Small restaurants, canteens and takeaways need a floor-standing commercial gas deep fryer that stands in a line of cooking equipment. Many of these kitchens have no spare electric socket behind the line, so the fryer has to run on natural gas alone. It works up to twelve hours a day, among grease, steam and wet floors. One cook fries two separate orders side by side, hangs the baskets up to drip, and lets the cooled oil out into a pot at the end of the day.

The maker is a sheet-metal shop for kitchen equipment. It has no press that could draw a tank, and special tooling has to pay for itself on this one model.

| Need | Target or limit |
|---|---|
| Yearly volume | 2,000 |
| Factory cost | at most 1,100 dollars |
| Width, door shut | at most 450 mm |
| Depth, door handle to end of gas connection | at most 950 mm |
| Tank rim above floor | at most 1,050 mm |
| Clear height under the cabinet, for cleaning | at least 150 mm |
| Empty mass, for two people to place | at most 80 kg |
| Oil to fill it | at most 35 l |
| Baskets | two, at least 4.5 l each; each hangs with 1.5 kg of food |
| Output | 25 kg of frozen chips an hour |
| Oil temperature | settable from 120 to 185 °C |
| Separate overheat cut-off | below 260 °C, restarted by hand |
| Electricity | none from outside |
| Gas | natural gas at up to 3.5 kPa, 3/4 NPT connection at the rear |
| Emptying | into a pot 400 mm tall in front of the cabinet |

## Design

**Heat without a socket**

I start with the heat. Frozen chips take about 1.4 MJ/kg, counting the water they lose, so 25 kg/h needs 25 × 1.4 / 3,600 = 9.7 kW in the oil. With no electricity there is no fan, and I can't count on more than about 40 % of the gas's heat reaching the oil. That asks for at least 24 kW of gas.

Heating the tank's bottom is the simplest layout. But even a bottom 450 mm wide and 368 mm long offers only 0.17 m², and crumbs would char on it. I run fire tubes through the oil instead. Three upright flat-sided tubes, 51 × 133 mm outside, have a girth of 324 mm each, so 3 × 0.324 × 0.368 gives 0.36 m². Round tubes of that girth would be 103 mm across. Three of them in the widest cabinet allowed, less 35 mm a side for rim and ledge, leave lanes of 18 mm for the oil. The upright tubes at 84 mm pitch leave 33 mm between them in a narrower cabinet. Below them the tank runs on for 102 mm to its floor, a cold zone where crumbs settle.

Each tube gets its own burner. At 1.0 kPa gas leaves a jet at about √(2 × 1,000 / 0.75) = 52 m/s. Three 2.7 mm orifices then pass 3 × 5.73 mm² × 52 m/s × 0.85, which at 35 MJ/m³ is 27 kW. The burner is one sand casting in iron, with throat, air windows and head formed round a core. One pattern serves 6,000 castings a year, which suits the cost aim better than a welded burner of many pieces. Small ports on the bevels of the heads carry the flame across, so one pilot lights all three.

Apart from a small push from the burners' jets, only the hot gas's own lift draws it through. From the tubes' axis to the flue's top is 0.49 m, so the draught is about 0.49 × 9.81 × (1.2 − 0.32) = 4 Pa. That is little, and it settles two things. The flue's outlet is 286 × 50 mm, or 14,300 mm². The zigzag diffuser in each tube is only 70 mm high in a bore 130 mm high. A taller one would give the oil more heat but choke the air.

For control I use the pilot as the power source. A thermopile beside it gives about 0.75 V, enough for a millivolt gas valve with its safety magnet. A bought capillary thermostat for 93 to 204 °C switches the main gas. A separate switch set at 232 °C, with manual reset, drops the safety magnet. The thermostat's bulb lies over an oil lane; the other is clamped against a tube's shoulder, where overheating shows first.

**A tank that can be folded**

A drawn tank is out, so I fold 1.5 mm sheet and weld it. The two sides meet along the floor, which lets the brake reach every bend, and front and back close the ends. Tank, tubes, rack and baskets are stainless 304, as they lie in hot oil and touch food.

The well is 356 × 368 mm, for two baskets side by side. Its rim stands on the cabinet's sides and front panel, so the oil's 260 N goes straight down into upright sheet. A brace at the back and a stay at the front hold the tank down.

From front to back I put burners, tank and flue in line, 746 mm in all. Burners or flue beside the tank would use up the width, which is the tighter limit.

The cabinet is where cost and mass decide. Stainless 430 is cheaper than 304, stands up to wiping, and is magnetic, so the door's catch needs no separate strike. The lower back, baffle and control bracket are out of sight and, I expect, below the 200 °C that galvanised steel stands; the firing test has to confirm it. Panels are 1.0 mm; the two sides alone would gain over 4 kg at 1.5 mm. Sheet pieces are laser-cut, and the folded ones have an inside radius of one thickness, open corners and no press tools; the fire tubes are rolled and seam-welded. Square cut edges would cut cleaning hands, so the blanks are brushed after the laser, which rounds their edges on both faces. At about 0.3 mm that rounding isn't drawn.

Hard tooling goes only into small pieces: die-cast zinc legs at 8,000 a year, a moulded knob, name plate and basket grips. The manifold is pipe with a 5.6 mm wall, since six turns of 1/8 NPT thread for the orifices need that much. Turned pieces come from stock bar and pipe.

**Baskets, oil and reach**

The baskets are stainless wire, resistance-welded where wires cross. Each hooks into a slot in a hanger above the tank, and a wire heel bears on the hanger's face 101 mm lower. With 15 N of food 182 mm out from the slot, the heel presses with 15 × 182 / 101 = 27 N, plus the basket's own share, and the basket hangs level. The hanger lifts off for cleaning once two thumb screws are out.

The drain leaves the tank's front wall at floor level, passes between two burners and ends in a bought full-bore ball valve behind the door. A screw-in extension, kept on the base, brings the oil out in front. The open lever points forward, so the door can't shut on an open drain.

I buy the gas valve, pilot, switches and drain valve, because their safety rests on specialised makers, and the pipe fittings, catch and fasteners as standard parts. The inlet pipe is clamped to the base, so a pull on the kitchen's hose stays off the gas joints.

**Putting it together**

Legs go on the base, then the sides, baffle, top hinge and front panel. On the bench the tank is welded and leak-tested, then given its flue, diffusers, pilot, burners, manifold with gas valve, and drain valve. The whole unit is lowered into the cabinet, and brace and stay are screwed down. Inlet pipe, controls and bulbs follow, then riser, backs, hanger and door. Last come a gas test, the rack and the baskets.

**Against the brief**

- Volume: the processes suit 2,000 a year.
- Cost: not costed, nor is the tooling's payback; both have to be worked out before release. Steel 430, galvanised hidden pieces, one burner pattern and folded sheet serve it.
- Width: met, 394 mm.
- Depth: met, 854 mm over handle and gas pipe.
- Rim height: met, 943 mm, or 968 mm with the feet 25 mm out.
- Clear height: met, 165 mm, or 162 mm with the feet screwed home.
- Mass: met, 67 kg.
- Oil: met, 30 l at the upper mark.
- Baskets: met, about 5.4 l each; the hung load isn't shown. Food alone bends the hook's two 6 mm wires to at most 15 × 182 / (2 × 21) = 65 MPa; the basket's own share and the welds' fatigue have to be worked out.
- Output: missed by my estimate, 24 kg/h at best. At most 10 kW reaches the oil, and the chips alone take 9.7. The flue needs more draught, so that more gas can burn; then the firing test has to show the true figure.
- Oil temperature: met by the thermostat's rating.
- Cut-off: set at 232 °C; the overshoot is to be tested.
- No outside electricity: met.
- Twelve hours a day in grease, steam and wet: not shown. The life of the diffusers in the flame, and of the painted steel and chromed legs in the wet, has to be worked out and tested.
- Gas: met, 3/4 NPT and a valve rated for 3.5 kPa.
- Emptying: met, the spout is 447 mm up. About 0.2 l stays below the valve's bore.

The weakest point is frying depth. Only 67 mm of hot oil stands over a lowered basket's floor, and 30 mm at the cold mark, so the food in a full basket is not covered. I keep the mark there because food raises the oil by up to 21 mm, and 23 mm more oil would bring it almost onto the front shelf. As drawn, cooks would have to fry smaller batches, so this stays open: the front shelf has to stand higher above the rack. The brief's 35 l leaves 5 l, or 38 mm, for more oil; whether that covers 1.5 kg of food has to be worked out.

The air supply is thin too, and it sets the orifices. At 2.95 mm they would pass 32 kW of gas with, I estimate, about 1.2 times the air it needs. Short air makes carbon monoxide, so they are 2.7 mm: that gives 32 × (2.7 / 2.95)² = 27 kW of gas and 1.2 × 32 / 27 = 1.4 times its air. The larger ones would bring an estimated 12 kW into the oil; these bring at most 12 × 27 / 32 = 10 kW, as the larger share of air carries off more of the heat. The open oil loses about 0.13 m² × 2.7 kW/m² and the tank's bare sides about 0.27 m² × 1 kW/m², together 0.6 kW. That leaves 9.4 kW for the chips, or 9.4 × 3,600 / 1,400 = 24 kg/h at best. More gas needs more air first, so a flue with more draught has to be worked out. Carbon monoxide and efficiency need a firing test. So does the upper back, which I expect at 210 to 300 °C, and the wall behind it. Before that, the flue's back needs insulation in the 26 mm gap to the upper back; its thickness has to be worked out, and the flue will run hotter. The gas way narrows to 14 mm at the manifold's inlet. The middle and right burners come out only after the manifold is lowered. The roots of the burner's struts should be cut open on the first castings, to look for shrinkage. The knob's sharp inside corner needs a radius before its mould is made. The model doesn't have these changes yet: more draught in the flue, insulation on its back, the higher front shelf and the knob's radius.

design.py (build123d, millimetres) builds the pieces and their assembly, and ends with product, the parts list, where each made piece names the folder of its shop programs. Part 1 of 3:

FILE: design.py
"""Floor-standing gas deep fryer: three fire tubes, two baskets, millivolt controls."""
from math import cos, degrees, radians, sin, sqrt, tan

from build123d import *


X, Y, Z = Vector(1, 0, 0), Vector(0, 1, 0), Vector(0, 0, 1)
UP, DOWN = (Align.CENTER, Align.CENTER, Align.MIN), (Align.CENTER, Align.CENTER, Align.MAX)
CUT, BOTH = Mode.SUBTRACT, (-1, 1)

# Sheet, screws and threads (major diameter, pitch)
T, TT, FLAT_T = 1, 1.5, 3  # panels; tank, base and brackets; flat plates
SEAM, FIT = 0.2, 0.4  # gap of a butt seam; play of a piece that is welded into a hole
FLANGE, SCREW_IN = 16, 9
POST, RETURN, RETURN_SCREW = 19, 14, 8
PILOT_D, CLEAR_D = 3.2, 5  # for 4.2 tapping screws
STUD_L, STUD_HOLE, TIP = 10, 8, 1  # TIP: the chamfer of a pin or nose
STUD_NECK, STUD_WASHER_T = 2, 1.6  # ISO 13918 PT: the thread starts above a plain neck
M12, NPT_1_8, NPT_1_4, NPT_3_4, NPT_1_1_4 = (12, 1.75), (10.29, 0.941), (13.72, 1.411), (26.67, 1.814), (42.16, 2.209)
NPT_TAPER, NPT_DEPTH, ENGAGE = 16, 0.8, 14  # ASME B1.20.1: 1 in 16 on the diameter, 0.8 pitch deep; a 3/4 joint made up with sealant
NPSC_1_8 = (10.25, NPT_1_8[1])  # the standard's straight socket thread, in which a taper 1/8 NPT wedges and seals

# Cabinet: y from the posts' front, heights from the base's top
HALF, DEPTH, BASE_Z, SIDE_H = 197, 746, 190, 742
SCREW_X, INNER = HALF - SCREW_IN, HALF - POST
BASE_Y, BASE_H, BASE_HOLE_Z = 79, 25, -15
WINDOW_W, WINDOW_D, WINDOW_Y = 314, 60, 211
FLOOR_SCREWS = (111, 231, 304, 520, 730)
POST_HOLES, STRIKE_HOLES, RETURN_HOLES, POST_IN = (25, 152, 350, 470), (412, 432), (12, 30), 7
PANEL_H, PANEL_D, PANEL_SCREW_X = 180, 26, 120
BAFFLE_SCREWS = (590, 710)
LOW_BACK_H, BACK_GAP = 180, 15
LOW_BACK_SCREWS, BACK_SCREWS, RISER_SCREWS = (25, 155), (220, 470, 710), (23, 198)
PLATE_W, PLATE_H, PLATE_Z, PLATE_PINS, PLATE_PIN_D = 187, 41, 650, 140, 3.5
RATING_W, RATING_H, RATING_T, RATING_Y, RATING_Z = 106, 95, 0.5, 89, 59
LEG_X, LEG_YS, LEG_STUD_R, LEG_FLANGE_R, LEG_TOP_R, LEG_LOW_R = 143, (133, 696), 40, 47, 29, 26
LEG_PLATE_L, LEG_PLATE_W = 366, 90
LEG_WALL, LEG_FLANGE_T, LEG_GATE, LEG_BOSS_R, LEG_BOSS_H = 2, 3, 46, 8, 18
FOOT_H, FOOT_AF, FOOT_R, FOOT_STUD, FOOT_GAP = 38, 20, 3, 46, 3
LEG_H = BASE_Z - TT - FLAT_T - FOOT_H - FOOT_GAP

# Door: built shut, about its hinge line
DOOR_H, DOOR_D, DOOR_Z, DOOR_GAP, DOOR_RETURN = 553, 23, 2, 4, 19
DOOR_OPEN, DOOR_BACK = 134, -99.6
PIN_IN, PIN_D, PIN_L, PIN_HOLE, COLLAR_D = 7, 6, 12, 6.4, 9
PIN_X, PIN_Y = PIN_IN - HALF, PIN_IN - DOOR_D - DOOR_GAP
DOOR_X, DOOR_Y = 2 * HALF - PIN_IN, DOOR_D - PIN_IN  # free edge, inner face
PULL_W, PULL_OUT, PULL_LIP = 127, 18, 16
MAGNET_X, MAGNET_W, MAGNET_L = DOOR_X - 11, 11, 50
HINGE_T, HINGE_W, HINGE_SCREW_Y, HINGE_SCREW_XS = 4, 47, 30, (-180, -159)
TOP_HINGE_Z, TOP_HINGE_H, TOP_HINGE_SCREWS = SIDE_H - PANEL_H - HINGE_T, 44, (524, 544)

# Tank and all that hangs on it: heights from the cabinet's top, sizes to the wetted faces
WELL_X, WELL_Y0, WELL_Y1, SHELF_Z = 178, 244, 612, -85
RIM_Y, RIM_W, RIM_H, RIM_DROP, MITRE = 2, 17, 14, 12, 4.5
LEDGE, LEDGE_Z, STEP, STEP_Z, LIP_Z = 16, -208, 20, -91, 43
BACK_Y = WELL_Y1 + STEP + TT
LEVELS, LEVEL_W = (-132, -169), 76  # hot and cold oil
BURNER_PITCH = 84
BURNER_XS = (-BURNER_PITCH, 0, BURNER_PITCH)
TUBE_W, TUBE_H, TUBE_Z, TUBE_OUT = 51, 133, -288, 4.5
TUBE_L, TUBE_FLAT = WELL_Y1 - WELL_Y0 + 2 * TUBE_OUT, TUBE_H - TUBE_W
DIFFUSER_W, DIFFUSER_H, DIFFUSER_STEP, DIFFUSER_L, DIFFUSER_TAIL, DIFFUSER_TOE, DIFFUSER_HOOK = 12, 70, 52, 296, 14, 9, 6
DRAIN_X, DRAIN_Y, DRAIN_Z, DRAIN_L, DRAIN_DEEP, STUB_D, STUB_WALL, STUB_THREAD = BURNER_PITCH / 2, 68, -437, 86, 18, 42.4, 3.2, 26
EXTENSION_L, SPOUT_R, STOW_X, STOW_Y = 170, 48, -150, 280
STUB_Y = DRAIN_Y + DRAIN_L / 2 - DRAIN_DEEP
STUB_L = WELL_Y0 - TT - STUB_Y
VEE_Z, FLOOR_X, FLOOR_Z = -377, 65, DRAIN_Z - STUB_D / 2 + TT  # the cold zone, level with the drain
KEEL_FRONT, KEEL_BACK, KEEL_H = 90, 140, 25
LANE_X, SADDLE_Y, SADDLE_T, BULB_D, BULB_APART, BULB_LEAN, HOLDER_GAP = -BURNER_PITCH / 2, 410, 5, 9.5, 26, radians(40), 0.5
BULB_UP, HOLDER_X = (TUBE_W + BULB_D) / 2 * cos(BULB_LEAN), BURNER_XS[0] + (TUBE_W + BULB_D) / 2 * sin(BULB_LEAN) + BULB_APART / 2
BULB_XS, BULB_Z = (HOLDER_X + BULB_APART / 2, HOLDER_X - BULB_APART / 2), TUBE_Z + TUBE_FLAT / 2 + BULB_UP  # the thermostat's over the lane, the high limit's on a tube
BULB_FRONT, BULB_BACK = 48, 80
BOSS_ZS = (-430, -395)  # in the cold zone, below the flames and in reach from the door
BOSS_D, BOSS_L, BOSS_BORE, BOSS_THREAD, GLAND_L, GLAND_OUT = 19, 18, 11.1, 11, 10, 16
BOSS_Y = WELL_Y0 + 1 - BOSS_L
BRACE_W, BRACE_SCREW = 26, 15
STAY_W, STAY_Y, STAY_TOP, STAY_SCREW_X, STAY_STUD_Y = 120, 22, 28, 45, 38
FLUE_X, FLUE_FRONT, FLUE_BACK, FLUE_Z, FLUE_H = 144, 54, 106, -377, 581
FLUE_MOUTH, FLUE_STUD_X, FLUE_STUDS = 170, 152, (25, 140)
RISER_Y, RISER_H, RISER_LIP, RISER_APRON = 631, 224, 14, 29
RISER_FOOT, RISER_FOOT_SCREW = 33, 44
HANGER_OUT, HANGER_Z0, HANGER_Z1, HANGER_Z2, HANGER_Z3, SLOT_L, SLOT_W = 29, -10, -23, -137, -151, 300, 12
HANGER_TAB_W, HANGER_TAB_Z, THUMB_X, THUMB_Z, THUMB_L, CLINCH_D = 160, -180, 65, -166, 10, 6.4

# Burners and gas train
BURNER_Y, BURNER_Z, BELL_R, THROAT_R, NECK_R, WALL, DRAFT = 130, -518, 28.5, 16.5, 18.5, 5, 2
RING_H, BELL_Z, THROAT_Z, STRUT_D = 10, 47, 72, 8
HEAD_W, HEAD_H, HEAD_Z, HEAD_FRONT, HEAD_BACK = 66, 156, TUBE_Z - BURNER_Z, 19, 53
PAD_W, PAD_H, PAD_Z = 14, 72, 112
LUG_TOP, BOLT_X, BOLT_Z, PLUG, PLUG_L = 336, 22, 327, (22, 1.5), 10
NECK_Z, CORE_PRINT, PRINT_D = HEAD_Z - HEAD_H / 2 + 12, 20, 17
CORE_COLLAR = [(0, RING_H), (BELL_R + CORE_PRINT, RING_H + 1.5), (BELL_R + CORE_PRINT, BELL_Z - 2), (0, BELL_Z - 0.5)]
CORE_DISH, DISH_FILLET = [(0, WALL), (BELL_R - WALL, WALL + 1), (BELL_R - WALL, 2 * RING_H), (0, 2 * RING_H)], 3
PORT_D, PORT_PITCH, PORTS, HEAD_BEVEL, CARRY_D = 4, 9, (5, 12), 9, 3
JET_D, NOSE_D, JET_THREAD, JET_HEX, JET_AF, JET_L, JET_SEAT = 2.7, 11, 10, 11, 13, 46, 7
SHROUD_X, SHROUD_Y, SHROUD_Z, SHROUD_H, SHROUD_BAND = 134.5, BURNER_Y - HEAD_FRONT - TT, -339, 180, 43
UPRIGHT_W, UPRIGHT_T, UPRIGHT_SPAN, UPRIGHT_SCREW_X, UPRIGHT_SCREWS, UPRIGHT_HOLES = 19, 2, (-28, 364), SHROUD_X - SCREW_IN, (229, 344), (-18, 33)
MANIFOLD_Z, MANIFOLD_L, PIPE_D, PIPE_WALL, TEST_X = -553, 284, 26.9, 5.6, -46  # its heavy wall takes six turns of 1/8 NPT
DROP_X, DROP_NECK, DROP_BORE, DROP_TOP, DROP_SEAT, DROP_THREAD = 82, 18, 14, -8, -6, 20
VALVE_Z, VALVE_L, VALVE_H, VALVE_FRONT, VALVE_BACK, GAS_BORE = -616, 102, 72, 66, 24, 19
ELBOW_F, ELBOW_M, UNION_M, INLET_L = 33, 48, 82, 559
VALVE_X, VALVE_Y = DROP_X - ELBOW_M + ENGAGE - VALVE_L / 2, BURNER_Y + UNION_M - ENGAGE + ELBOW_F
INLET_X = 2 * VALVE_X - DROP_X
DROP_L = MANIFOLD_Z + DROP_TOP - (VALVE_Z + ELBOW_F - ENGAGE)
CLAMP_Y, CLAMP_L, CLAMP_TOP, CLAMP_SPAN, CLAMP_FOOT, CLAMP_SEAT, U_R, U_LEG = 686, 70, 66, 146, 16, 5, 16.5, 30
CLAMP_H = SIDE_H + VALVE_Z - NPT_3_4[0] / 2 - CLAMP_SEAT
COCK_X, COCK_D, TAP = -15, 26, (-43, -58, -46)  # TAP: the pilot's outlet
TERMINAL_XS, TERMINAL_TIP, TERMINAL_Z = (18, 26, 34, 42), -88, 16
PILOT_X, PILOT_Y, PILOT_Z, PILOT_SCREWS, PILOT_OUT, PILOT_APART = DRAIN_X, 228, -335, (-15, 20), 20, 10
LINE_D, LINE_WALL, FERRULE = 6.35, 0.9, 10  # 1/4 inch tube

# Controls: heights from the base's top
BRACKET_X0, BRACKET_X1, BRACKET_H, BRACKET_D, BRACKET_SCREWS = 33, 178, 97, 49, (62, 113)
KNOB_X, LIMIT_X, KNOB_Z, CONTROL_SCREW, INDEX_Z = 66, 140, 35, 14, 71
THERMOSTAT_D, LIMIT_D, TAB_X, TAB_TIP, TAB_Z = 30, 34, 10, 30, -20
KNOB_GAP, SKIRT_R, SKIRT_H, KNOB_H, KNOB_R, HUB_Z, CLIP_T, SPINDLE_D, SPINDLE_FLAT, SPINDLE_L = 1, 27, 7, 28, 19, 17, 0.4, 6, 4.6, 25

# Rack and baskets: the mesh wires lie inside a tapered box, hoops and rim outside it
RACK_HALF, RACK_D, RACK_Y, BAR_D, BAR_PITCH, BARS = 172, 6, (WELL_Y0 + WELL_Y1) / 2, 4, 39, 8
RACK_Z = LEDGE_Z - (WELL_X - RACK_HALF) + RACK_D / sqrt(2)
BASKET_X, BASKET_A, BASKET_B, BASKET_H, TAPER = 83, 58, 145, 139, radians(8)
MESH_D, MESH_PITCH, HOOP_PITCH, HOOPS, CROSS_WIRES, LONG_WIRES, RIM_D, WIRE_D = 2, 10.4, 11.5, "ABCDEFGHIJK", 26, 10, 5, 6
HOOK_X, HOOK_R, TAIL, TAIL_L = 3 * MESH_PITCH, 11.5, radians(8), 22
HEEL_D, HEEL_X, HEEL_Z = 4, 40, BASKET_H - 7.5 * HOOP_PITCH
KNEE_Z, HANDLE_RISE, HANDLE_L, GRIP_L, GRIP_D, LOOP_R, LOOP_TURN = 243, 11, 208, 118, 9.4, 23, 35
HOOK_OVER = BASKET_H + 11  # height of the hook's arch's centre
SLOPE = Vector(0, HANGER_OUT - TT, HANGER_Z0 - HANGER_Z1)
SLOT_EDGE = Vector(0, -HANGER_OUT, HANGER_Z1) + SLOPE / 2 - SLOPE.normalized() * SLOT_W / 2
ARCH = SLOT_EDGE + SLOPE.cross(X).normalized() * TT / 2 - SLOPE.normalized() * sqrt((HOOK_R - WIRE_D / 2) ** 2 - (TT / 2) ** 2)  # that centre, seen from the hanger
ARCH_Y = BASKET_B + HOOK_OVER * tan(TAPER) + (HOOK_R - WIRE_D / 2) / cos(TAPER)


def across(axis, at):
    """The sketch plane square to an axis: (y, z) across X, (x, z) across Y, (x, y) across Z."""
    return Plane.XZ.offset(-at) if axis is Y else (Plane.YZ if axis is X else Plane.XY).offset(at)


def facing(way, *at):
    """The place of a piece whose own z points that way."""
    return Plane(at, z_dir=way).location


def beside(points, d):
    """The polyline that runs d to the left of another."""
    points = [Vector(p) for p in points]
    lefts = [Z.cross(b - a).normalized() for a, b in zip(points, points[1:])]
    return [p + (m + n) * (d / (1 + m.dot(n))) for p, m, n in zip(points, lefts[:1] + lefts, lefts + lefts[-1:])]


def section(points, t, r=None):
    """A bent sheet seen from its edge. The points trace one face and the metal lies to their left; r is the inside radius."""
    with BuildSketch() as sketch:
        with BuildLine():
            FilletPolyline(*beside(points, t / 2), radius=(r or t) + t / 2)
        trace(line_width=t)
    return sketch.sketch


def fold(axis, points, start, end, t, r=None):
    """Adds that section from start to end along an axis."""
    extrude(across(axis, start) * section(points, t, r), end - start, dir=axis)


def trim(axis, points, start, end, mode=CUT):
    """Cuts a polygon away from start to end along an axis."""
    extrude(across(axis, start) * Face(Wire.make_polygon(points)), end - start, dir=axis, mode=mode)


def block(xs, ys, zs, mode=Mode.ADD):
    with Locations([(sum(xs) / 2, sum(ys) / 2, sum(zs) / 2)]):
        Box(*(abs(b - a) for a, b in (xs, ys, zs)), mode=mode)


def pierce(axis, d, points, depth=6):
    with Locations([facing(axis, *p) for p in points]):
        Cylinder(d / 2, depth, mode=CUT)


def turned(points):
    """A solid of revolution about z, from (radius, z) points."""
    return Solid.revolve(Plane.XZ * Face(Wire.make_polygon(points)), 360, Axis.Z)


def lead(thread):
    """The chamfer that starts a thread."""
    return round(0.75 * thread[1], 1)


def pipe_tip(thread):
    """The diameter over the crests at the small end of an NPT thread."""
    d, pitch = thread
    return d - (0.05 * d / 25.4 + 1.1 - NPT_DEPTH) * pitch


def pipe_end(thread):
    """The crests of an NPT thread as (radius, z) points: the chamfer, then the taper up to the pipe's size."""
    tip, start = pipe_tip(thread), lead(thread)
    return [(tip / 2 - start, 0), ((tip + start / NPT_TAPER) / 2, start), (thread[0] / 2, NPT_TAPER * (thread[0] - tip))]


def hexagon(af, z0, z1, at=(0, 0, 0)):
    with BuildSketch(Plane(at).offset(z0)) as flats:
        RegularPolygon(af / 2, 6, major_radius=False)
    extrude(flats.sketch, z1 - z0)


def bent(points, r):
    with BuildLine() as line:
        FilletPolyline(*points, radius=r)
    return line.wire()


def wire(path, d, wall=None):
    with BuildPart() as part:
        with BuildSketch(Plane(path @ 0, z_dir=path % 0)):
            Circle(d / 2)
            if wall:
                Circle(d / 2 - wall, mode=CUT)
        sweep(path=path)
    return part.part


# ---- Cabinet
LEGS = [Pos(s * LEG_X, y, -TT - FLAT_T) * Rot(180, 0, 0) for y in LEG_YS for s in BOTH]
LEG_STUDS = PolarLocations(LEG_STUD_R, 3, 90).local_locations


def make_base():
    with BuildPart() as base:
        fold(X, [(DEPTH, -BASE_H), (DEPTH, 0), (BASE_Y, 0), (BASE_Y, -BASE_H)], 2 * TT - HALF, HALF - 2 * TT, TT)
        fold(Y, [(HALF, -BASE_H), (HALF, 0), (-HALF, 0), (-HALF, -BASE_H)], BASE_Y + 2 * TT, DEPTH - 2 * TT, TT)
        with Locations((0, WINDOW_Y)):  # air for the burners
            Box(WINDOW_W, WINDOW_D, 4 * TT, mode=CUT)
        pierce(Z, PILOT_D, [(s * SCREW_X, y, 0) for s in BOTH for y in FLOOR_SCREWS])
        pierce(Y, PILOT_D, [(x, BASE_Y, BASE_HOLE_Z) for x in (*HINGE_SCREW_XS, *(s * x for s in BOTH for x in BRACKET_SCREWS))])
    return base.part


def side(post_holes):
    """The right side, about its outer face. Its front edge is folded twice, into a post."""
    with BuildPart() as panel:
        fold(Z, [(-POST, RETURN), (-POST, 0), (0, 0), (0, DEPTH), (-FLANGE, DEPTH)], 2 * T, SIDE_H - 2 * T, T)
        fold(Y, [(-FLANGE, 0), (0, 0), (0, SIDE_H), (-FLANGE, SIDE_H)], FLANGE + T, DEPTH - 2 * T, T)
        pierce(Z, CLEAR_D, [(-SCREW_IN, y, 0) for y in (HINGE_SCREW_Y, *FLOOR_SCREWS)])
        pierce(Z, PILOT_D, [(-SCREW_IN, y, SIDE_H) for y in (BACK_Y + BRACE_SCREW, RISER_Y + RISER_FOOT_SCREW)])
        pierce(Y, PILOT_D, [(-POST_IN, 0, z) for z in post_holes] + [(-SCREW_IN, DEPTH, z) for z in LOW_BACK_SCREWS + BACK_SCREWS])
        pierce(X, PILOT_D, [(-POST, RETURN_SCREW, z) for z in RETURN_HOLES + TOP_HINGE_SCREWS + BAFFLE_SCREWS])
    return panel.part


def make_side_right():
    return side(POST_HOLES + STRIKE_HOLES)


def make_side_left():
    return mirror(side(POST_HOLES), Plane.YZ)


def make_lower_back():
    with BuildPart() as back:
        block((-HALF, HALF), (0, T), (0, LOW_BACK_H - 2 * T))
        fold(X, [(T, 0), (T, LOW_BACK_H), (-FLANGE, LOW_BACK_H)], 2 * T - INNER, INNER - 2 * T, T)
        pierce(Y, CLEAR_D, [(s * SCREW_X, 0, z) for s in BOTH for z in LOW_BACK_SCREWS])
        pierce(Y, PIPE_D + 6, [(INLET_X, 0, SIDE_H + VALVE_Z)])
    return back.part


def make_upper_back():
    low, top = LOW_BACK_H + BACK_GAP, SIDE_H + RISER_H
    with BuildPart() as back:
        block((-HALF, HALF), (0, T), (low + 2 * T, top))
        fold(X, [(-FLANGE, low), (T, low), (T, top)], 2 * T - INNER, INNER - 2 * T, T)
        pierce(Y, CLEAR_D, [(s * SCREW_X, 0, z) for s in BOTH for z in (*BACK_SCREWS, *(SIDE_H + z for z in RISER_SCREWS))])
    return back.part


def make_baffle():  # keeps the burners' heat off the front panel
    low = T - PANEL_H
    with BuildPart() as baffle:
        fold(Z, [(-INNER, FLANGE), (-INNER, 0), (INNER, 0), (INNER, FLANGE)], low + 2 * T, -3 * T, T)
        fold(X, [(FLANGE, -T), (0, -T), (0, low), (FLANGE, low)], 2 * T - INNER, INNER - 2 * T, T)
        pierce(X, CLEAR_D, [(s * INNER, RETURN_SCREW, z - SIDE_H) for s in BOTH for z in BAFFLE_SCREWS])
        pierce(Z, PILOT_D, [(s * PANEL_SCREW_X, SCREW_IN, z) for s in BOTH for z in (-T, low)] + [(s * STAY_SCREW_X, SCREW_IN, low) for s in BOTH])
    return baffle.part


def make_front_panel():
    with BuildPart() as panel:
        fold(Z, [(-HALF, 0), (-HALF, -PANEL_D), (HALF, -PANEL_D), (HALF, 0)], 2 * T - PANEL_H, -2 * T, T)
        fold(X, [(FLANGE, 0), (-PANEL_D, 0), (-PANEL_D, -PANEL_H), (FLANGE, -PANEL_H)], 2 * T - HALF, HALF - 2 * T, T)
        for s in BOTH:  # the tongues pass between the posts
            block((s * (INNER - 2 * T), s * HALF), (0, FLANGE), (-PANEL_H, 0), CUT)
        pierce(Z, CLEAR_D, [(s * PANEL_SCREW_X, SCREW_IN, z) for s in BOTH for z in (0, -PANEL_H)] + [(s * STAY_SCREW_X, SCREW_IN, -PANEL_H) for s in BOTH])
        pierce(Y, PLATE_PIN_D + 0.5, [(s * PLATE_PINS / 2, -PANEL_D, PLATE_Z - SIDE_H) for s in BOTH])
    return panel.part


def make_name_plate():
    with BuildPart() as plate:
        with BuildSketch():
            RectangleRounded(PLATE_W, PLATE_H, 3)
        extrude(amount=3.2, taper=3)
        with BuildSketch(Plane.XY.offset(3.2)):  # the field inside its border
            RectangleRounded(PLATE_W - 6, PLATE_H - 6, 1.5)
        extrude(amount=-1, taper=20, mode=CUT)
        with GridLocations(PLATE_PINS, 0, 2, 1):  # pins
            Cylinder(PLATE_PIN_D / 2, 6, align=DOWN)
        chamfer(plate.edges().group_by(Axis.Z)[0], 0.5)
    return plate.part


def make_rating_plate():
    with BuildPart() as plate:
        with BuildSketch():
            RectangleRounded(RATING_W, RATING_H, 1)
        extrude(amount=RATING_T)
    return plate.part

def make_pipe_bracket():  # takes the pull of the kitchen's hose off the gas joints
    half = [(CLAMP_TOP / 2, CLAMP_H - TT), (CLAMP_SPAN / 2, 0), (CLAMP_SPAN / 2 + CLAMP_FOOT, 0)]
    with BuildPart() as bracket:
        fold(Y, [(-x, z) for x, z in half[::-1]] + half, -CLAMP_L / 2, CLAMP_L / 2, TT)
        pierce(Z, 7, [(s * U_R, 0, CLAMP_H) for s in BOTH])
    return bracket.part


def make_leg_plate():  # spreads a kick at a leg across the base
    with BuildPart() as plate:
        Box(LEG_PLATE_L, LEG_PLATE_W, FLAT_T, align=DOWN)
    return plate.part

def leg_casting():
    """Flange down, as it lies in the die, with a cored boss for the foot."""
    inner, floor, boss = LEG_TOP_R - LEG_WALL, LEG_H - LEG_FLANGE_T, LEG_H - LEG_BOSS_H
    with BuildPart() as leg:
        with BuildSketch(Plane.XZ) as wall:
            Polygon((inner, 0), (LEG_FLANGE_R, 0), (LEG_FLANGE_R - 0.2, LEG_FLANGE_T), (LEG_TOP_R, LEG_FLANGE_T), (LEG_LOW_R, LEG_H), (0, LEG_H), (0, floor), (4.2, floor), (4.8, boss),
                    (LEG_BOSS_R, boss), (LEG_BOSS_R + 0.5, floor), (LEG_LOW_R - LEG_WALL, floor), align=None)
            for corner, r in (((LEG_LOW_R, LEG_H), 12), ((LEG_LOW_R - LEG_WALL, floor), 12 - LEG_WALL), ((LEG_TOP_R, LEG_FLANGE_T), 2), ((LEG_BOSS_R + 0.5, floor), 1.5), ((4.2, floor), 1)):
                fillet(wall.vertices().sort_by_distance(corner)[0], r)
        revolve(axis=Axis.Z)
        trim(Y, [(LEG_GATE, 0), (LEG_GATE - 0.05, LEG_FLANGE_T), (LEG_FLANGE_R, LEG_FLANGE_T), (LEG_FLANGE_R, 0)], -20, 20)  # a flat for the gate
    return leg.part


def make_leg():
    with BuildPart() as leg:
        add(leg_casting())
        pierce(Z, M12[0], [(0, 0, LEG_H)], 3 * LEG_BOSS_H)
        pierce(Z, STUD_HOLE, [p.position for p in LEG_STUDS], 3 * LEG_FLANGE_T)
    return leg.part


def make_foot():
    with BuildPart() as foot:
        with BuildSketch():
            RectangleRounded(FOOT_AF, FOOT_AF, FOOT_R)
        extrude(amount=FOOT_H)
        Cylinder(M12[0] / 2, FOOT_H + FOOT_STUD, align=UP)  # stud
        chamfer(foot.edges().group_by(Axis.Z)[-1], lead(M12))
    return foot.part


# ---- Door
def make_door():
    with BuildPart() as door:
        fold(Z, [(-PIN_IN, DOOR_Y), (-PIN_IN, -PIN_IN), (DOOR_X, -PIN_IN), (DOOR_X, DOOR_Y), (DOOR_X - DOOR_RETURN, DOOR_Y)], 2 * T, DOOR_H - 2 * T, T)
        fold(X, [(DOOR_Y, DOOR_H), (-PIN_IN, DOOR_H), (-PIN_IN, 0), (DOOR_Y, 0)], 2 * T - PIN_IN, DOOR_X - 2 * T, T)
        pierce(Z, PIN_HOLE, [(0, 0, 0), (0, 0, DOOR_H)])
        with Locations((MAGNET_X, DOOR_Y, DOOR_H / 2)):
            Box(MAGNET_W, 4 * T, MAGNET_L, mode=CUT)
    return door.part


def make_door_liner():
    with BuildPart() as liner:
        fold(X, [(PIN_D, T), (DOOR_Y, T), (DOOR_Y, DOOR_H - T), (PIN_D, DOOR_H - T)], T - PIN_IN + SEAM, DOOR_X - DOOR_RETURN - SEAM, T)
    return liner.part


def make_door_pull():
    with BuildPart() as pull:
        fold(X, [(DOOR_Y, TT), (-PIN_IN - PULL_OUT, TT), (-PIN_IN - PULL_OUT, -PULL_LIP)], -PULL_W, 0, TT)
        fillet(pull.edges().filter_by(Axis.Y).group_by(Axis.Z)[0], 3)
    return pull.part


def make_bottom_hinge():
    """About the cabinet's left front corner."""
    nose = PIN_Y - PIN_IN
    with BuildPart() as hinge:
        fold(X, [(BASE_Y, -BASE_H), (BASE_Y, 0), (nose, 0)], 0, HINGE_W, HINGE_T)
        trim(Z, [(2 * PIN_IN, nose), (HINGE_W, nose), (HINGE_W, BASE_Y - 4 * HINGE_T)], -HINGE_T, 0)
        fillet(hinge.edges().filter_by(Axis.Z).group_by(Axis.Y)[0], 4)
        pierce(Z, PIN_D + SEAM, [(PIN_IN, PIN_Y, 0)], 3 * HINGE_T)
        pierce(Z, 4, [(SCREW_IN, HINGE_SCREW_Y, 0)], 3 * HINGE_T)  # M4
        pierce(Y, CLEAR_D, [(HALF + x, BASE_Y, BASE_HOLE_Z) for x in HINGE_SCREW_XS], 3 * HINGE_T)
    return hinge.part


def make_top_hinge():
    """It wraps the left post; z = 0 is its upper edge."""
    with BuildPart() as hinge:
        fold(Z, [(3, -TT), (POST + TT, -TT), (POST + TT, FLANGE)], -TOP_HINGE_H, 0, TT)
        pierce(X, CLEAR_D, [(POST, RETURN_SCREW, z - TOP_HINGE_Z) for z in TOP_HINGE_SCREWS], 4)
    return hinge.part


def make_hinge_arm():  # its tail runs under the front panel to a screw that takes the door's leverage
    nose, screw_x = PIN_Y - PIN_IN, HALF - PANEL_SCREW_X
    with BuildPart() as arm:
        with BuildSketch() as outline:
            Polygon((0, nose), (2 * PIN_IN, nose), (32, -16), (screw_x + 10, 0), (screw_x + 10, FLANGE), (POST + FIT, FLANGE), (POST + FIT, -FIT), (0, -FIT), align=None)
            fillet(outline.vertices().group_by(Axis.Y)[0], 4)
        extrude(amount=HINGE_T)
        pierce(Z, PIN_D + SEAM, [(PIN_IN, PIN_Y, 0)], 3 * HINGE_T)
        pierce(Z, CLEAR_D, [(screw_x, SCREW_IN, 0)], 3 * HINGE_T)
    return arm.part


PIN_PROFILE = [(0, -HINGE_T), (PIN_D / 2, -HINGE_T), (PIN_D / 2, 0), (COLLAR_D / 2, 0), (COLLAR_D / 2, DOOR_Z), (PIN_D / 2, DOOR_Z), (PIN_D / 2, PIN_L - TIP), (PIN_D / 2 - TIP, PIN_L), (0, PIN_L)]


def make_hinge_pin():
    with BuildPart() as pin:
        add(turned(PIN_PROFILE))
    return pin.part


# ---- Tank
WELL = [(0, FLOOR_Z), (FLOOR_X, FLOOR_Z), (WELL_X - LEDGE, VEE_Z), (WELL_X - LEDGE, LEDGE_Z - LEDGE), (WELL_X, LEDGE_Z), (WELL_X, RIM_H - RIM_DROP)]
RIM_SLOPE = Vector(RIM_W, 0, RIM_DROP).normalized()


def mitre(corner, along, inward, end):
    """Cuts a rim's end to its mitre, square to the slope. The skirt below runs on to the corner."""
    slope = Plane(corner, x_dir=along, z_dir=along.cross(inward * RIM_SLOPE.X - Z * RIM_SLOPE.Z))
    run = RIM_W / RIM_SLOPE.X
    with BuildSketch(slope, mode=Mode.PRIVATE) as cut:
        Polygon((0, 5), (MITRE, 5), (end, run - 2), (end, run + 4), (0, run + 4), align=None)
    extrude(cut.sketch, 4, both=True, mode=CUT)
    far = Vector(corner) + along * MITRE + inward * 6 - Z * 6
    block(*zip(corner, far), CUT)


def make_tank_side_right():
    rim = WELL_X + RIM_W
    with BuildPart() as wall:
        fold(Y, [(rim, 0), (rim, RIM_H), *WELL[::-1]], RIM_Y + TT, BACK_Y, TT)
        mitre((rim, RIM_Y, RIM_H), Y, -X, RIM_W - TT)
        front, back = RIM_Y + RIM_W - TT, WELL_Y1 + TT
        trim(X, [(0, RIM_H), (front, RIM_H), (front, SHELF_Z - TT), (WELL_Y0 - TT, SHELF_Z - TT), (WELL_Y0 - TT, 2 * FLOOR_Z), (0, 2 * FLOOR_Z)], 0, WELL_X + TT)
        trim(X, [(back, 2 * FLOOR_Z), (back, STEP_Z - TT), (BACK_Y, STEP_Z + STEP - TT), (BACK_Y, 2 * FLOOR_Z)], 0, WELL_X + TT)
    return wall.part


def make_tank_side_left():
    return mirror(make_tank_side_right(), Plane.YZ)


def fit_well(y):
    """Trims an end wall to the well's outline and cuts the holes for the fire tubes."""
    for s in BOTH:
        trim(Y, [(s * x, z) for x, z in (*WELL[1:5], (WELL_X, FLOOR_Z))], y - 2 * TT, y + 2 * TT)
    with BuildSketch(across(Y, y)) as holes:
        with Locations([(x, TUBE_Z) for x in BURNER_XS]):
            SlotOverall(TUBE_H + FIT, TUBE_W + FIT, rotation=90)
    extrude(holes.sketch, 2 * TT, both=True, mode=CUT)


def make_tank_front():
    rim, inner = WELL_X + RIM_W, RIM_Y + RIM_W
    with BuildPart() as wall:
        fold(X, [(WELL_Y0, FLOOR_Z), (WELL_Y0, SHELF_Z), (inner, SHELF_Z), (inner, RIM_H - RIM_DROP), (RIM_Y, RIM_H), (RIM_Y, 0)], -rim, rim, TT)
        for s in BOTH:
            mitre((s * rim, RIM_Y, RIM_H), -s * X, Y, RIM_W)
            block((s * WELL_X, s * rim), (inner - 2 * TT, DEPTH), (FLOOR_Z, RIM_H - RIM_DROP - TT), CUT)
        fit_well(WELL_Y0)
        pierce(Y, STUB_D - 2 * STUB_WALL, [(DRAIN_X, WELL_Y0, DRAIN_Z)])
        pierce(Y, BOSS_D + FIT, [(LANE_X, WELL_Y0, z) for z in BOSS_ZS])
    return wall.part


def make_tank_back():
    with BuildPart() as wall:
        fold(X, [(BACK_Y + FLANGE, LIP_Z), (WELL_Y1 + STEP, LIP_Z), (WELL_Y1 + STEP, STEP_Z + STEP), (WELL_Y1, STEP_Z), (WELL_Y1, FLOOR_Z)], -WELL_X, WELL_X, TT)
        fit_well(WELL_Y1)
        with Locations([(0, WELL_Y1, z) for z in LEVELS]):  # engraved oil levels
            Box(LEVEL_W, 0.6, 0.3, mode=CUT)
    return wall.part


def make_fire_tube():
    """About its front mouth; the seam lies in a flat side."""
    with BuildPart() as tube:
        with BuildSketch(Plane.XZ):
            SlotOverall(TUBE_H, TUBE_W, rotation=90)
            SlotOverall(TUBE_H - 2 * TT, TUBE_W - 2 * TT, rotation=90, mode=CUT)
            with Locations((TUBE_W / 2, 0)):
                Rectangle(4 * TT, SEAM, mode=CUT)
        extrude(amount=TUBE_L, dir=Y)
    return tube.part


def make_diffuser():
    """About its tube's middle. An upright zigzag stirs the flame, low and shallow enough for the flue's natural draught; a toe hooks over each mouth."""
    end, bore = TUBE_L / 2 + DIFFUSER_TOE, TUBE_W / 2 - TT
    crests = [((-1) ** k * DIFFUSER_W / 2, k * DIFFUSER_STEP) for k in range(-2, 3)]
    zigzag = beside([(0, -end), (0, -2.5 * DIFFUSER_STEP), *crests, (0, 2.5 * DIFFUSER_STEP), (0, end)], -T / 2)
    low = -TUBE_FLAT / 2 - sqrt(bore**2 - section(zigzag, T).bounding_box().max.X ** 2)  # its crests stand in the tube's round bottom
    toe, top, mouth = -TUBE_FLAT / 2 - bore - DIFFUSER_HOOK, low + DIFFUSER_H, TUBE_L / 2 + 1
    with BuildPart() as strip:
        fold(Z, zigzag, toe, top, T)
        block((-bore, bore), (-mouth, mouth), (toe, low), CUT)
        for s in BOTH:
            block((-bore, bore), (s * DIFFUSER_L / 2, s * end), (low + DIFFUSER_TAIL, top), CUT)
    return strip.part


def drain_pipe(length):  # 1-1/4 NPT at one end
    bore = STUB_D / 2 - STUB_WALL
    with BuildPart() as pipe:
        add(turned([(bore, 0), *pipe_end(NPT_1_1_4), (NPT_1_1_4[0] / 2, STUB_THREAD), (STUB_D / 2, STUB_THREAD), (STUB_D / 2, length), (bore, length)]))
    return pipe.part


def make_drain_stub():
    return drain_pipe(STUB_L)


def make_drain_extension():  # screwed into the drain valve, it carries the oil clear of the cabinet; kept on the base
    return drain_pipe(EXTENSION_L)


def make_keel():  # carries a lean on the drain valve into the tank's floor
    with BuildPart() as keel:
        with BuildSketch(Plane.YZ):
            Polygon((-KEEL_FRONT, 0), (-KEEL_FRONT, -8), (0, -KEEL_H), (KEEL_BACK, -8), (KEEL_BACK, 0), align=None)
        extrude(amount=FLAT_T / 2, both=True)
    return keel.part


def make_probe_saddle():  # lies between the shoulders of two tubes
    shoulder = sqrt((TUBE_W / 2) ** 2 - (BULB_UP - BULB_D / 2 - SADDLE_T) ** 2)
    with BuildPart() as saddle:
        with Locations((LANE_X - HOLDER_X, 0)):
            Box(BURNER_PITCH - 2 * shoulder, 20, SADDLE_T, align=UP)
        Hole(2.5)  # M5
    return saddle.part


def make_probe_holder():  # stands clear of the saddle, so that its screw presses a wing on each bulb
    x, wing = (BULB_APART - BULB_D) / 2 - SEAM, (BULB_APART + BULB_D) / 2 + SEAM
    half = [(x, HOLDER_GAP), (x, BULB_D), (wing, BULB_D), (wing, BULB_D / 2)]
    with BuildPart() as holder:
        fold(Y, [(-x, z) for x, z in half[::-1]] + half, -10, 10, T)
        pierce(Z, 5.5, [(0, 0, 0)])
    return holder.part


def make_tank_stay():  # ties the tank's front down to the front panel and the baffle
    with BuildPart() as stay:
        fold(X, [(STAY_Y + STAY_TOP, SHELF_Z - TT), (STAY_Y, SHELF_Z - TT), (STAY_Y, -PANEL_H), (0, -PANEL_H)], -STAY_W / 2, STAY_W / 2, TT)
        pierce(Z, CLEAR_D + 1, [(s * STAY_SCREW_X, SCREW_IN, -PANEL_H) for s in BOTH])
        pierce(Z, STUD_HOLE, [(s * STAY_SCREW_X, STAY_STUD_Y, SHELF_Z - TT) for s in BOTH])
    return stay.part


def make_brace():
    with BuildPart() as brace:
        fold(X, [(0, BRACE_W), (0, 0), (BRACE_W, 0)], 3 * T - HALF, HALF - 3 * T, TT)
        pierce(Z, CLEAR_D, [(s * SCREW_X, BRACE_SCREW, 0) for s in BOTH])
    return brace.part


def make_shroud():
    deep, band = WELL_Y0 - TT - SHROUD_Y, SHROUD_H - SHROUD_BAND
    with BuildPart() as hood:
        fold(Z, [(-SHROUD_X, deep), (-SHROUD_X, 0), (SHROUD_X, 0), (SHROUD_X, deep)], 0, SHROUD_H - 2 * TT, TT)
        fold(X, [(deep, SHROUD_H), (0, SHROUD_H), (0, band)], 2 * TT - SHROUD_X, SHROUD_X - 2 * TT, TT)
        block((FLANGE - SHROUD_X, SHROUD_X - FLANGE), (0, TT), (0, band), CUT)
        pierce(Y, 7, [(x + s * BOLT_X, 0, BURNER_Z + BOLT_Z - SHROUD_Z) for x in BURNER_XS for s in BOTH])
        pierce(Y, PILOT_D, [(s * UPRIGHT_SCREW_X, 0, MANIFOLD_Z + z - SHROUD_Z) for s in BOTH for z in UPRIGHT_SCREWS])
    return hood.part


def make_pilot_bracket():
    wall = WELL_Y0 - TT - PILOT_Y
    with BuildPart() as bracket:
        fold(X, [(0, 28), (0, -32), (wall - TT, -32), (wall - TT, -55)], -12, 12, TT)
        pierce(Y, PILOT_D, [(0, 0, z) for z in PILOT_SCREWS])
    return bracket.part


def make_flue():
    """About the foot of its mouth, on the tank's back."""
    ear, knee = WELL_X - LEDGE, FLUE_MOUTH + FLUE_FRONT
    with BuildPart() as flue:
        fold(Z, [(ear, T), (FLUE_X, T), (FLUE_X, FLUE_BACK), (-FLUE_X, FLUE_BACK), (-FLUE_X, T), (-ear, T)], 2 * T, FLUE_H, T)
        fold(X, [(0, 0), (FLUE_BACK, 0), (FLUE_BACK, FLUE_MOUTH)], 2 * T - FLUE_X, FLUE_X - 2 * T, T)
        edge = [(0, FLUE_MOUTH), (2 * T, FLUE_MOUTH), (2 * T, FLUE_MOUTH + 2 * T), (FLUE_FRONT + 2 * T, knee + 2 * T)]
        trim(X, [*edge, (FLUE_FRONT + 2 * T, FLUE_H), (0, FLUE_H)], -ear, ear)
        pierce(Y, STUD_HOLE, [(s * FLUE_STUD_X, 0, z) for s in BOTH for z in FLUE_STUDS])
    return flue.part


def make_flue_front():
    knee, lap = FLUE_MOUTH + FLUE_FRONT, FLUE_FRONT + 18
    with BuildPart() as front:
        fold(X, [(FLUE_FRONT, FLUE_H), (FLUE_FRONT, knee), (0, FLUE_MOUTH)], T - FLUE_X, FLUE_X - T, T)
        fold(Z, [(-FLUE_X - T, lap), (-FLUE_X - T, FLUE_FRONT), (FLUE_X + T, FLUE_FRONT), (FLUE_X + T, lap)], knee + 10, FLUE_H, T)
        for s in BOTH:  # reliefs below the laps
            block((s * (FLUE_X - 2.5), s * FLUE_X), (FLUE_FRONT, lap), (knee + 8.5, knee + 10), CUT)
    return front.part


def make_riser():
    deep, lip, apron = DEPTH - RISER_Y, HALF - RISER_LIP, WELL_X - T
    with BuildPart() as riser:
        fold(Z, [(-lip, deep), (-HALF, deep), (-HALF, 0), (HALF, 0), (HALF, deep), (lip, deep)], 0, RISER_H - 2 * T, T)
        fold(X, [(RISER_LIP, RISER_H), (0, RISER_H), (0, RIM_H)], 2 * T - HALF, HALF - 2 * T, T)
        block((-apron, apron), (0, T), (-RISER_APRON, 0))  # drips run back into the tank
        for s in BOTH:
            fold(Y, [(s * HALF, RIM_H), (s * HALF, RISER_H), (s * lip, RISER_H)][::s], RISER_LIP + 0.5, deep - 2 * T, T)
            block((s * apron, s * HALF), (0, 3 * T), (0, RIM_H), CUT)
            block((s * lip, s * HALF), (RISER_FOOT - TT, deep), (0, 2.5 * T), CUT)
            fold(Y, [(s * (HALF - FLANGE), 0), (s * HALF, 0), (s * HALF, RIM_H)][::s], RISER_FOOT, deep - 2.5 * T, T)
        pierce(Z, CLEAR_D, [(s * SCREW_X, RISER_FOOT_SCREW, 0) for s in BOTH])
        pierce(Y, PILOT_D, [(s * SCREW_X, deep, z) for s in BOTH for z in RISER_SCREWS])
        pierce(Y, CLINCH_D, [(s * THUMB_X, 0, RISER_H + THUMB_Z) for s in BOTH])
    return riser.part


def make_hanger():
    """About the riser's top front edge. It hooks over the riser, and two thumb screws hold its tab."""
    half, hook = HALF - T, RISER_LIP + TT + 1
    knee, foot = Vector(-HANGER_OUT, HANGER_Z2), Vector(-TT, HANGER_Z3)
    toe = [p - (foot - knee).normalized() * TT for p in (beside([knee, foot], d)[1] for d in (-TT, 2 * TT))]  # its edge beside the tab
    with BuildPart() as hanger:
        fold(X, [(hook, -8), (hook, TT), (-TT, TT), (-TT, HANGER_Z0), (-HANGER_OUT, HANGER_Z1), knee, foot, (-TT, HANGER_TAB_Z)], -half, half, TT)
        for s in BOTH:
            block((s * INNER, s * half), (hook - 2 * TT, hook), (-8, TT), CUT)  # clear of the riser's side lips
            trim(X, [*toe, (TT, toe[1].Y), (TT, HANGER_TAB_Z), (toe[0].X, HANGER_TAB_Z)], s * HANGER_TAB_W / 2, s * half)
        pierce(Y, 5.5, [(s * THUMB_X, 0, THUMB_Z) for s in BOTH])
        with BuildSketch(Plane(SLOT_EDGE + SLOPE.normalized() * SLOT_W / 2, X, X.cross(SLOPE))):
            SlotOverall(SLOT_L, SLOT_W)
        extrude(amount=-TT, mode=CUT)
    return hanger.part

# ---- Burners and manifold
def burner_outside():
    """The burner as the pattern has it, parted on y = 0."""
    with BuildPart() as body:
        add(turned([(0, 0), (BELL_R, 1), (BELL_R, BELL_Z), (THROAT_R, THROAT_Z), (NECK_R, NECK_Z), (0, NECK_Z)]))
        with BuildSketch(Plane.XZ, mode=Mode.PRIVATE) as head:
            with Locations((0, HEAD_Z)):
                SlotOverall(HEAD_H, HEAD_W, rotation=90)
        with BuildSketch(Plane.XZ, mode=Mode.PRIVATE) as lug:
            with Locations((0, LUG_TOP - 30)):
                RectangleRounded(HEAD_W - 4, 60, 5)
        for shape, back in ((head, HEAD_BACK), (lug, HEAD_FRONT)):
            extrude(shape.sketch, HEAD_FRONT, taper=DRAFT)
            extrude(shape.sketch, -back, taper=DRAFT)
        chamfer(body.faces().sort_by(Axis.Y)[-1].edges(), HEAD_BEVEL)
        with BuildSketch(across(Y, -HEAD_FRONT)):  # two sunk panels
            with Locations((-15, HEAD_Z), (15, HEAD_Z)):
                SlotOverall(HEAD_H - 44, 24, rotation=90)
        extrude(amount=-2.5, taper=30, mode=CUT)
        fillet(body.edges().filter_by_position(Axis.Y, 2 - HEAD_FRONT, 3 - HEAD_FRONT).filter_by(lambda e: e.bounding_box().size.Y < 0.01), 2)
        with BuildSketch(Plane.XZ):  # raised pad along the throat
            with Locations((0, PAD_Z)):
                RectangleRounded(PAD_W, PAD_H, 3)
        extrude(amount=HEAD_FRONT + 0.5, taper=DRAFT)
    return body.part


def burner_core():
    """The gas way. Its collar forms the air windows and is the lower print; the upper one leaves the plug's hole."""
    with BuildPart() as core:
        with BuildSketch(Plane.XZ, mode=Mode.PRIVATE) as room:
            with Locations((0, HEAD_Z)):
                SlotOverall(HEAD_H - 2 * WALL, HEAD_W - 2 * WALL, rotation=90)
        extrude(room.sketch, HEAD_FRONT - WALL - 2, taper=DRAFT)
        extrude(room.sketch, WALL - HEAD_BACK, taper=DRAFT)
        fillet(core.faces().sort_by(Axis.Y)[0].edges(), 3)
        chamfer(core.faces().sort_by(Axis.Y)[-1].edges(), HEAD_BEVEL - 3)
        add(turned(CORE_COLLAR))
        add(turned(CORE_DISH))  # leaves the foot a floor and a rim of one wall
        fillet(core.edges().filter_by(GeomType.CIRCLE).sort_by(Axis.Z)[0], DISH_FILLET)
        with PolarLocations(BELL_R - STRUT_D / 2 - 0.5, 4, 45):
            Cylinder(STRUT_D / 2, BELL_Z, align=UP, mode=CUT)
        add(turned([(0, BELL_Z - 3), (BELL_R - STRUT_D - 1, BELL_Z - 3), (BELL_R - STRUT_D - 1, BELL_Z + 6), (THROAT_R - WALL, THROAT_Z - 1), (NECK_R - WALL, NECK_Z + 8), (0, NECK_Z + 8)]))
        with Locations((0, 0, HEAD_Z)):
            Cylinder(PRINT_D / 2, LUG_TOP - HEAD_Z + CORE_PRINT, align=UP)
    return core.part


PORT_POINTS = [(p.position.X, HEAD_BACK, HEAD_Z + p.position.Y) for p in GridLocations(PORT_PITCH, PORT_PITCH, *PORTS).local_locations]
CARRY_X = HEAD_W / 2 - HEAD_BACK * tan(radians(DRAFT)) - HEAD_BEVEL / 2
CARRY_PORTS = [(Vector(s, 1).normalized(), [(s * CARRY_X, HEAD_BACK - HEAD_BEVEL / 2, HEAD_Z + k * PORT_PITCH) for k in (-1, 0, 1)]) for s in BOTH]
BOLT_DEPTH, PLUG_DEPTH, PLUG_THREAD = 16, 46, PLUG_L + 4


def make_burner():
    with BuildPart() as burner:
        add(burner_outside())
        add(burner_core(), mode=CUT)
        pierce(Z, NOSE_D + 1, [(0, 0, 0)], 3 * RING_H)
        pierce(Z, PLUG[0] - PLUG[1], [(0, 0, LUG_TOP)], 2 * PLUG_DEPTH)
        pierce(Z, PLUG[0], [(0, 0, LUG_TOP)], 2 * PLUG_THREAD)
        pierce(Y, PORT_D, PORT_POINTS, 3 * WALL)
        for way, points in CARRY_PORTS:  # their flames meet the next burner's, and light it
            pierce(way, CARRY_D, points, 3 * WALL)
        pierce(Y, 6, [(s * BOLT_X, -HEAD_FRONT, BOLT_Z) for s in BOTH], 2 * BOLT_DEPTH)  # M6
        pierce(Y, 5, [(s * BOLT_X, 0, BOLT_Z) for s in BOTH], 3 * HEAD_FRONT)
    return burner.part


JET_BORE, JET_LAND = 6, 4


def make_orifice():  # 1/8 NPT, No. 36 drill
    r, cone = NPT_1_8[0] / 2, JET_BORE / 2 / tan(radians(59))
    with BuildPart() as jet:
        add(turned([(0, 0), *pipe_end(NPT_1_8), (r, JET_THREAD), (NOSE_D / 2, JET_THREAD), (NOSE_D / 2, JET_L - TIP), (NOSE_D / 2 - TIP, JET_L), (0, JET_L)]))
        hexagon(JET_AF, JET_THREAD, JET_THREAD + JET_HEX)
        add(turned([(0, 0), (JET_BORE / 2, 0), (JET_BORE / 2, JET_L - JET_LAND - cone), (0, JET_L - JET_LAND)]), mode=CUT)
        Cylinder(JET_D / 2, JET_L, align=UP, mode=CUT)
    return jet.part


def make_manifold():  # 3/4 inch pipe
    with BuildPart() as pipe:
        with BuildSketch(Plane.YZ):
            Circle(PIPE_D / 2)
            Circle(PIPE_D / 2 - PIPE_WALL, mode=CUT)
        extrude(amount=MANIFOLD_L / 2, both=True)
        pierce(Z, NPSC_1_8[0], [(x, 0, PIPE_D / 2) for x in BURNER_XS], PIPE_D)
        pierce(Y, NPSC_1_8[0], [(TEST_X, -PIPE_D / 2, 0)], PIPE_D)
        r = (DROP_NECK + FIT) / 2
        add(Pos(DROP_X, 0) * turned([(0, -PIPE_D), (r, -PIPE_D), (r, DROP_SEAT), (0, DROP_SEAT + r / tan(radians(59)))]), mode=CUT)
    return pipe.part


def make_manifold_cap():
    with BuildPart() as cap:
        Cylinder(PIPE_D / 2 - PIPE_WALL - FIT / 2, FLAT_T, align=DOWN)
    return cap.part


def make_manifold_inlet():  # 3/4 NPT
    r = NPT_3_4[0] / 2
    with BuildPart() as nipple:
        add(turned([(DROP_BORE / 2, 0), *pipe_end(NPT_3_4), (r, DROP_THREAD), (DROP_NECK / 2, DROP_THREAD), (DROP_NECK / 2, DROP_L), (DROP_BORE / 2, DROP_L)]))
    return nipple.part


def make_upright_right():
    """About its outer corner, level with the manifold."""
    deep = BURNER_Y - SHROUD_Y + UPRIGHT_T
    with BuildPart() as upright:
        fold(Z, [(-UPRIGHT_W, 0), (0, 0), (0, deep)], *UPRIGHT_SPAN, UPRIGHT_T)
        pierce(X, PIPE_D + FIT, [(0, deep, 0)])
        pierce(Y, CLEAR_D, [(UPRIGHT_SCREW_X - SHROUD_X - UPRIGHT_T, 0, z) for z in UPRIGHT_SCREWS + UPRIGHT_HOLES])
    return upright.part


def make_upright_left():
    return mirror(make_upright_right(), Plane.YZ)


def pilot_line_path():
    """From the gas valve's pilot outlet, up beside the valve and round the drain to the pilot."""
    start = Vector(VALVE_X, VALVE_Y, VALVE_Z) + Vector(TAP) + Z * FERRULE
    x, y, z = PILOT_X - PILOT_APART, PILOT_Y - PILOT_OUT, PILOT_Z - 2
    low, left, aside = start.Z - 48, start.X - 28, DRAIN_X - 30
    return bent([start, (start.X, start.Y, low), (left, y, low), (left, y, MANIFOLD_Z), (aside, y, DRAIN_Z - 38), (aside, y, z - 70), (x, y, z - 32), (x, y, z)], 16)


def make_pilot_line():
    return wire(pilot_line_path(), LINE_D, LINE_WALL)


# ---- Controls
def make_control_bracket():
    with BuildPart() as bracket:
        fold(Z, [(BRACKET_X0, BRACKET_D), (BRACKET_X0, 0), (BRACKET_X1, 0), (BRACKET_X1, BRACKET_D)], 0, BRACKET_H - 2 * T, T)
        trim(X, [(10, BRACKET_H), (BRACKET_D, BRACKET_H), (BRACKET_D, 10)], BRACKET_X0, BRACKET_X1)  # its gussets stand on the base
        fold(X, [(BRACKET_D, BRACKET_H), (0, BRACKET_H), (0, -BASE_H)], BRACKET_X0 + 2 * T, BRACKET_X1 - 2 * T, T)
        pierce(Y, CLEAR_D, [(x, 0, BASE_HOLE_Z) for x in BRACKET_SCREWS] + [(x, 0, KNOB_Z + s * CONTROL_SCREW) for x in (KNOB_X, LIMIT_X) for s in BOTH])
        pierce(Y, 10, [(x, 0, KNOB_Z) for x in (KNOB_X, LIMIT_X)])
        pierce(Y, PILOT_D, [(KNOB_X, 0, INDEX_Z)])  # the dial is read against it
    return bracket.part


def spindle_section(play=0):
    with BuildSketch() as shape:
        Circle(SPINDLE_D / 2 + play)
        with Locations((0, SPINDLE_FLAT + play)):
            Rectangle(SPINDLE_D, SPINDLE_D, mode=CUT)
    return shape.sketch


def make_knob():
    """About the bracket's face. It is hollow over the thermostat's screws."""
    with BuildPart() as knob:
        add(turned([(0, KNOB_GAP), (SKIRT_R, KNOB_GAP), (SKIRT_R - 0.2, SKIRT_H - 2), (SKIRT_R - 5, SKIRT_H), (0, SKIRT_H)]))
        with BuildSketch(Plane.XY.offset(SKIRT_H)) as grip:
            RegularPolygon(KNOB_R, 6)
            fillet(grip.vertices(), 6)
        extrude(amount=KNOB_H - SKIRT_H, taper=9)
        fillet(knob.edges().group_by(Axis.Z)[-1], 1.5)
        add(turned([(0, 0), (SKIRT_R - 2, 0), (SKIRT_R - 6, 4), (14, 4), (10.5, SPINDLE_L), (7, SPINDLE_L), (6.5, HUB_Z), (0, HUB_Z)]), mode=CUT)
        extrude(Plane.XY.offset(HUB_Z - 2) * spindle_section(CLIP_T + 0.08), SPINDLE_L - HUB_Z + 2, taper=0.5, mode=CUT)
        with Locations((0, 0, SKIRT_H - 1.6)):  # ticks: off, then 200 to 400 F in steps of 25
            with PolarLocations(SKIRT_R - 3.6, 10, 90, 300):
                Box(3.6, 0.8, 2, align=UP, mode=CUT)
    return knob.part


# ---- Rack and baskets
def loop_path(a, b, r, z=0):
    """A rounded rectangle of wire, butt-welded in the middle of its rear side."""
    return bent([(SEAM / 2, b, z), (a, b, z), (a, -b, z), (-a, -b, z), (-a, b, z), (-SEAM / 2, b, z)], r)


def rack_frame_path():
    return loop_path(RACK_HALF, RACK_HALF, 16)


def make_rack_frame():
    return wire(rack_frame_path(), RACK_D)


def make_rack_bar():
    with BuildPart() as bar:
        Cylinder(BAR_D / 2, 2 * RACK_HALF + BAR_D, rotation=(90, 0, 0))
    return bar.part


def flare(half, z, out):
    """Where a wire lies at height z, out from the basket's tapered wall."""
    return half + z * tan(TAPER) + out / cos(TAPER)


def hoop_path(k):
    z = BASKET_H - (k + 1) * HOOP_PITCH
    return loop_path(flare(BASKET_A, z, MESH_D / 2), flare(BASKET_B, z, MESH_D / 2), 12, z)


def rim_path():
    return loop_path(flare(BASKET_A, BASKET_H, RIM_D / 2), flare(BASKET_B, BASKET_H, RIM_D / 2), 15, BASKET_H)


def mesh_path(way, half, low):
    ends = [way * flare(half, z, -MESH_D / 2) + Z * z for z in (BASKET_H + 2, low)]
    return bent([*ends, *(Vector(-p.X, -p.Y, p.Z) for p in ends[::-1])], 4)


def cross_wire_path():
    return mesh_path(X, BASKET_A, MESH_D / 2)


def long_wire_path():
    return mesh_path(Y, BASKET_B, 1.5 * MESH_D)


def hook_path():
    """Up the rear wall, over the slot's edge, and down to a short tail that lifts straight out."""
    tail, half = Vector(0, sin(TAIL), -cos(TAIL)), (TAIL + TAPER) / 2
    centre = Vector(0, ARCH_Y, HOOK_OVER)
    apex = centre + Vector(0, sin(TAPER - half), cos(TAPER - half)) * (HOOK_R / sin(half))
    bar = apex + tail * (HOOK_R / tan(half) + TAIL_L)
    leg = [Vector(0, flare(BASKET_B, 10, -WIRE_D / 2), 10), apex, bar]
    return bent([*(p - X * HOOK_X for p in leg), *(p + X * HOOK_X for p in leg[::-1])], HOOK_R)
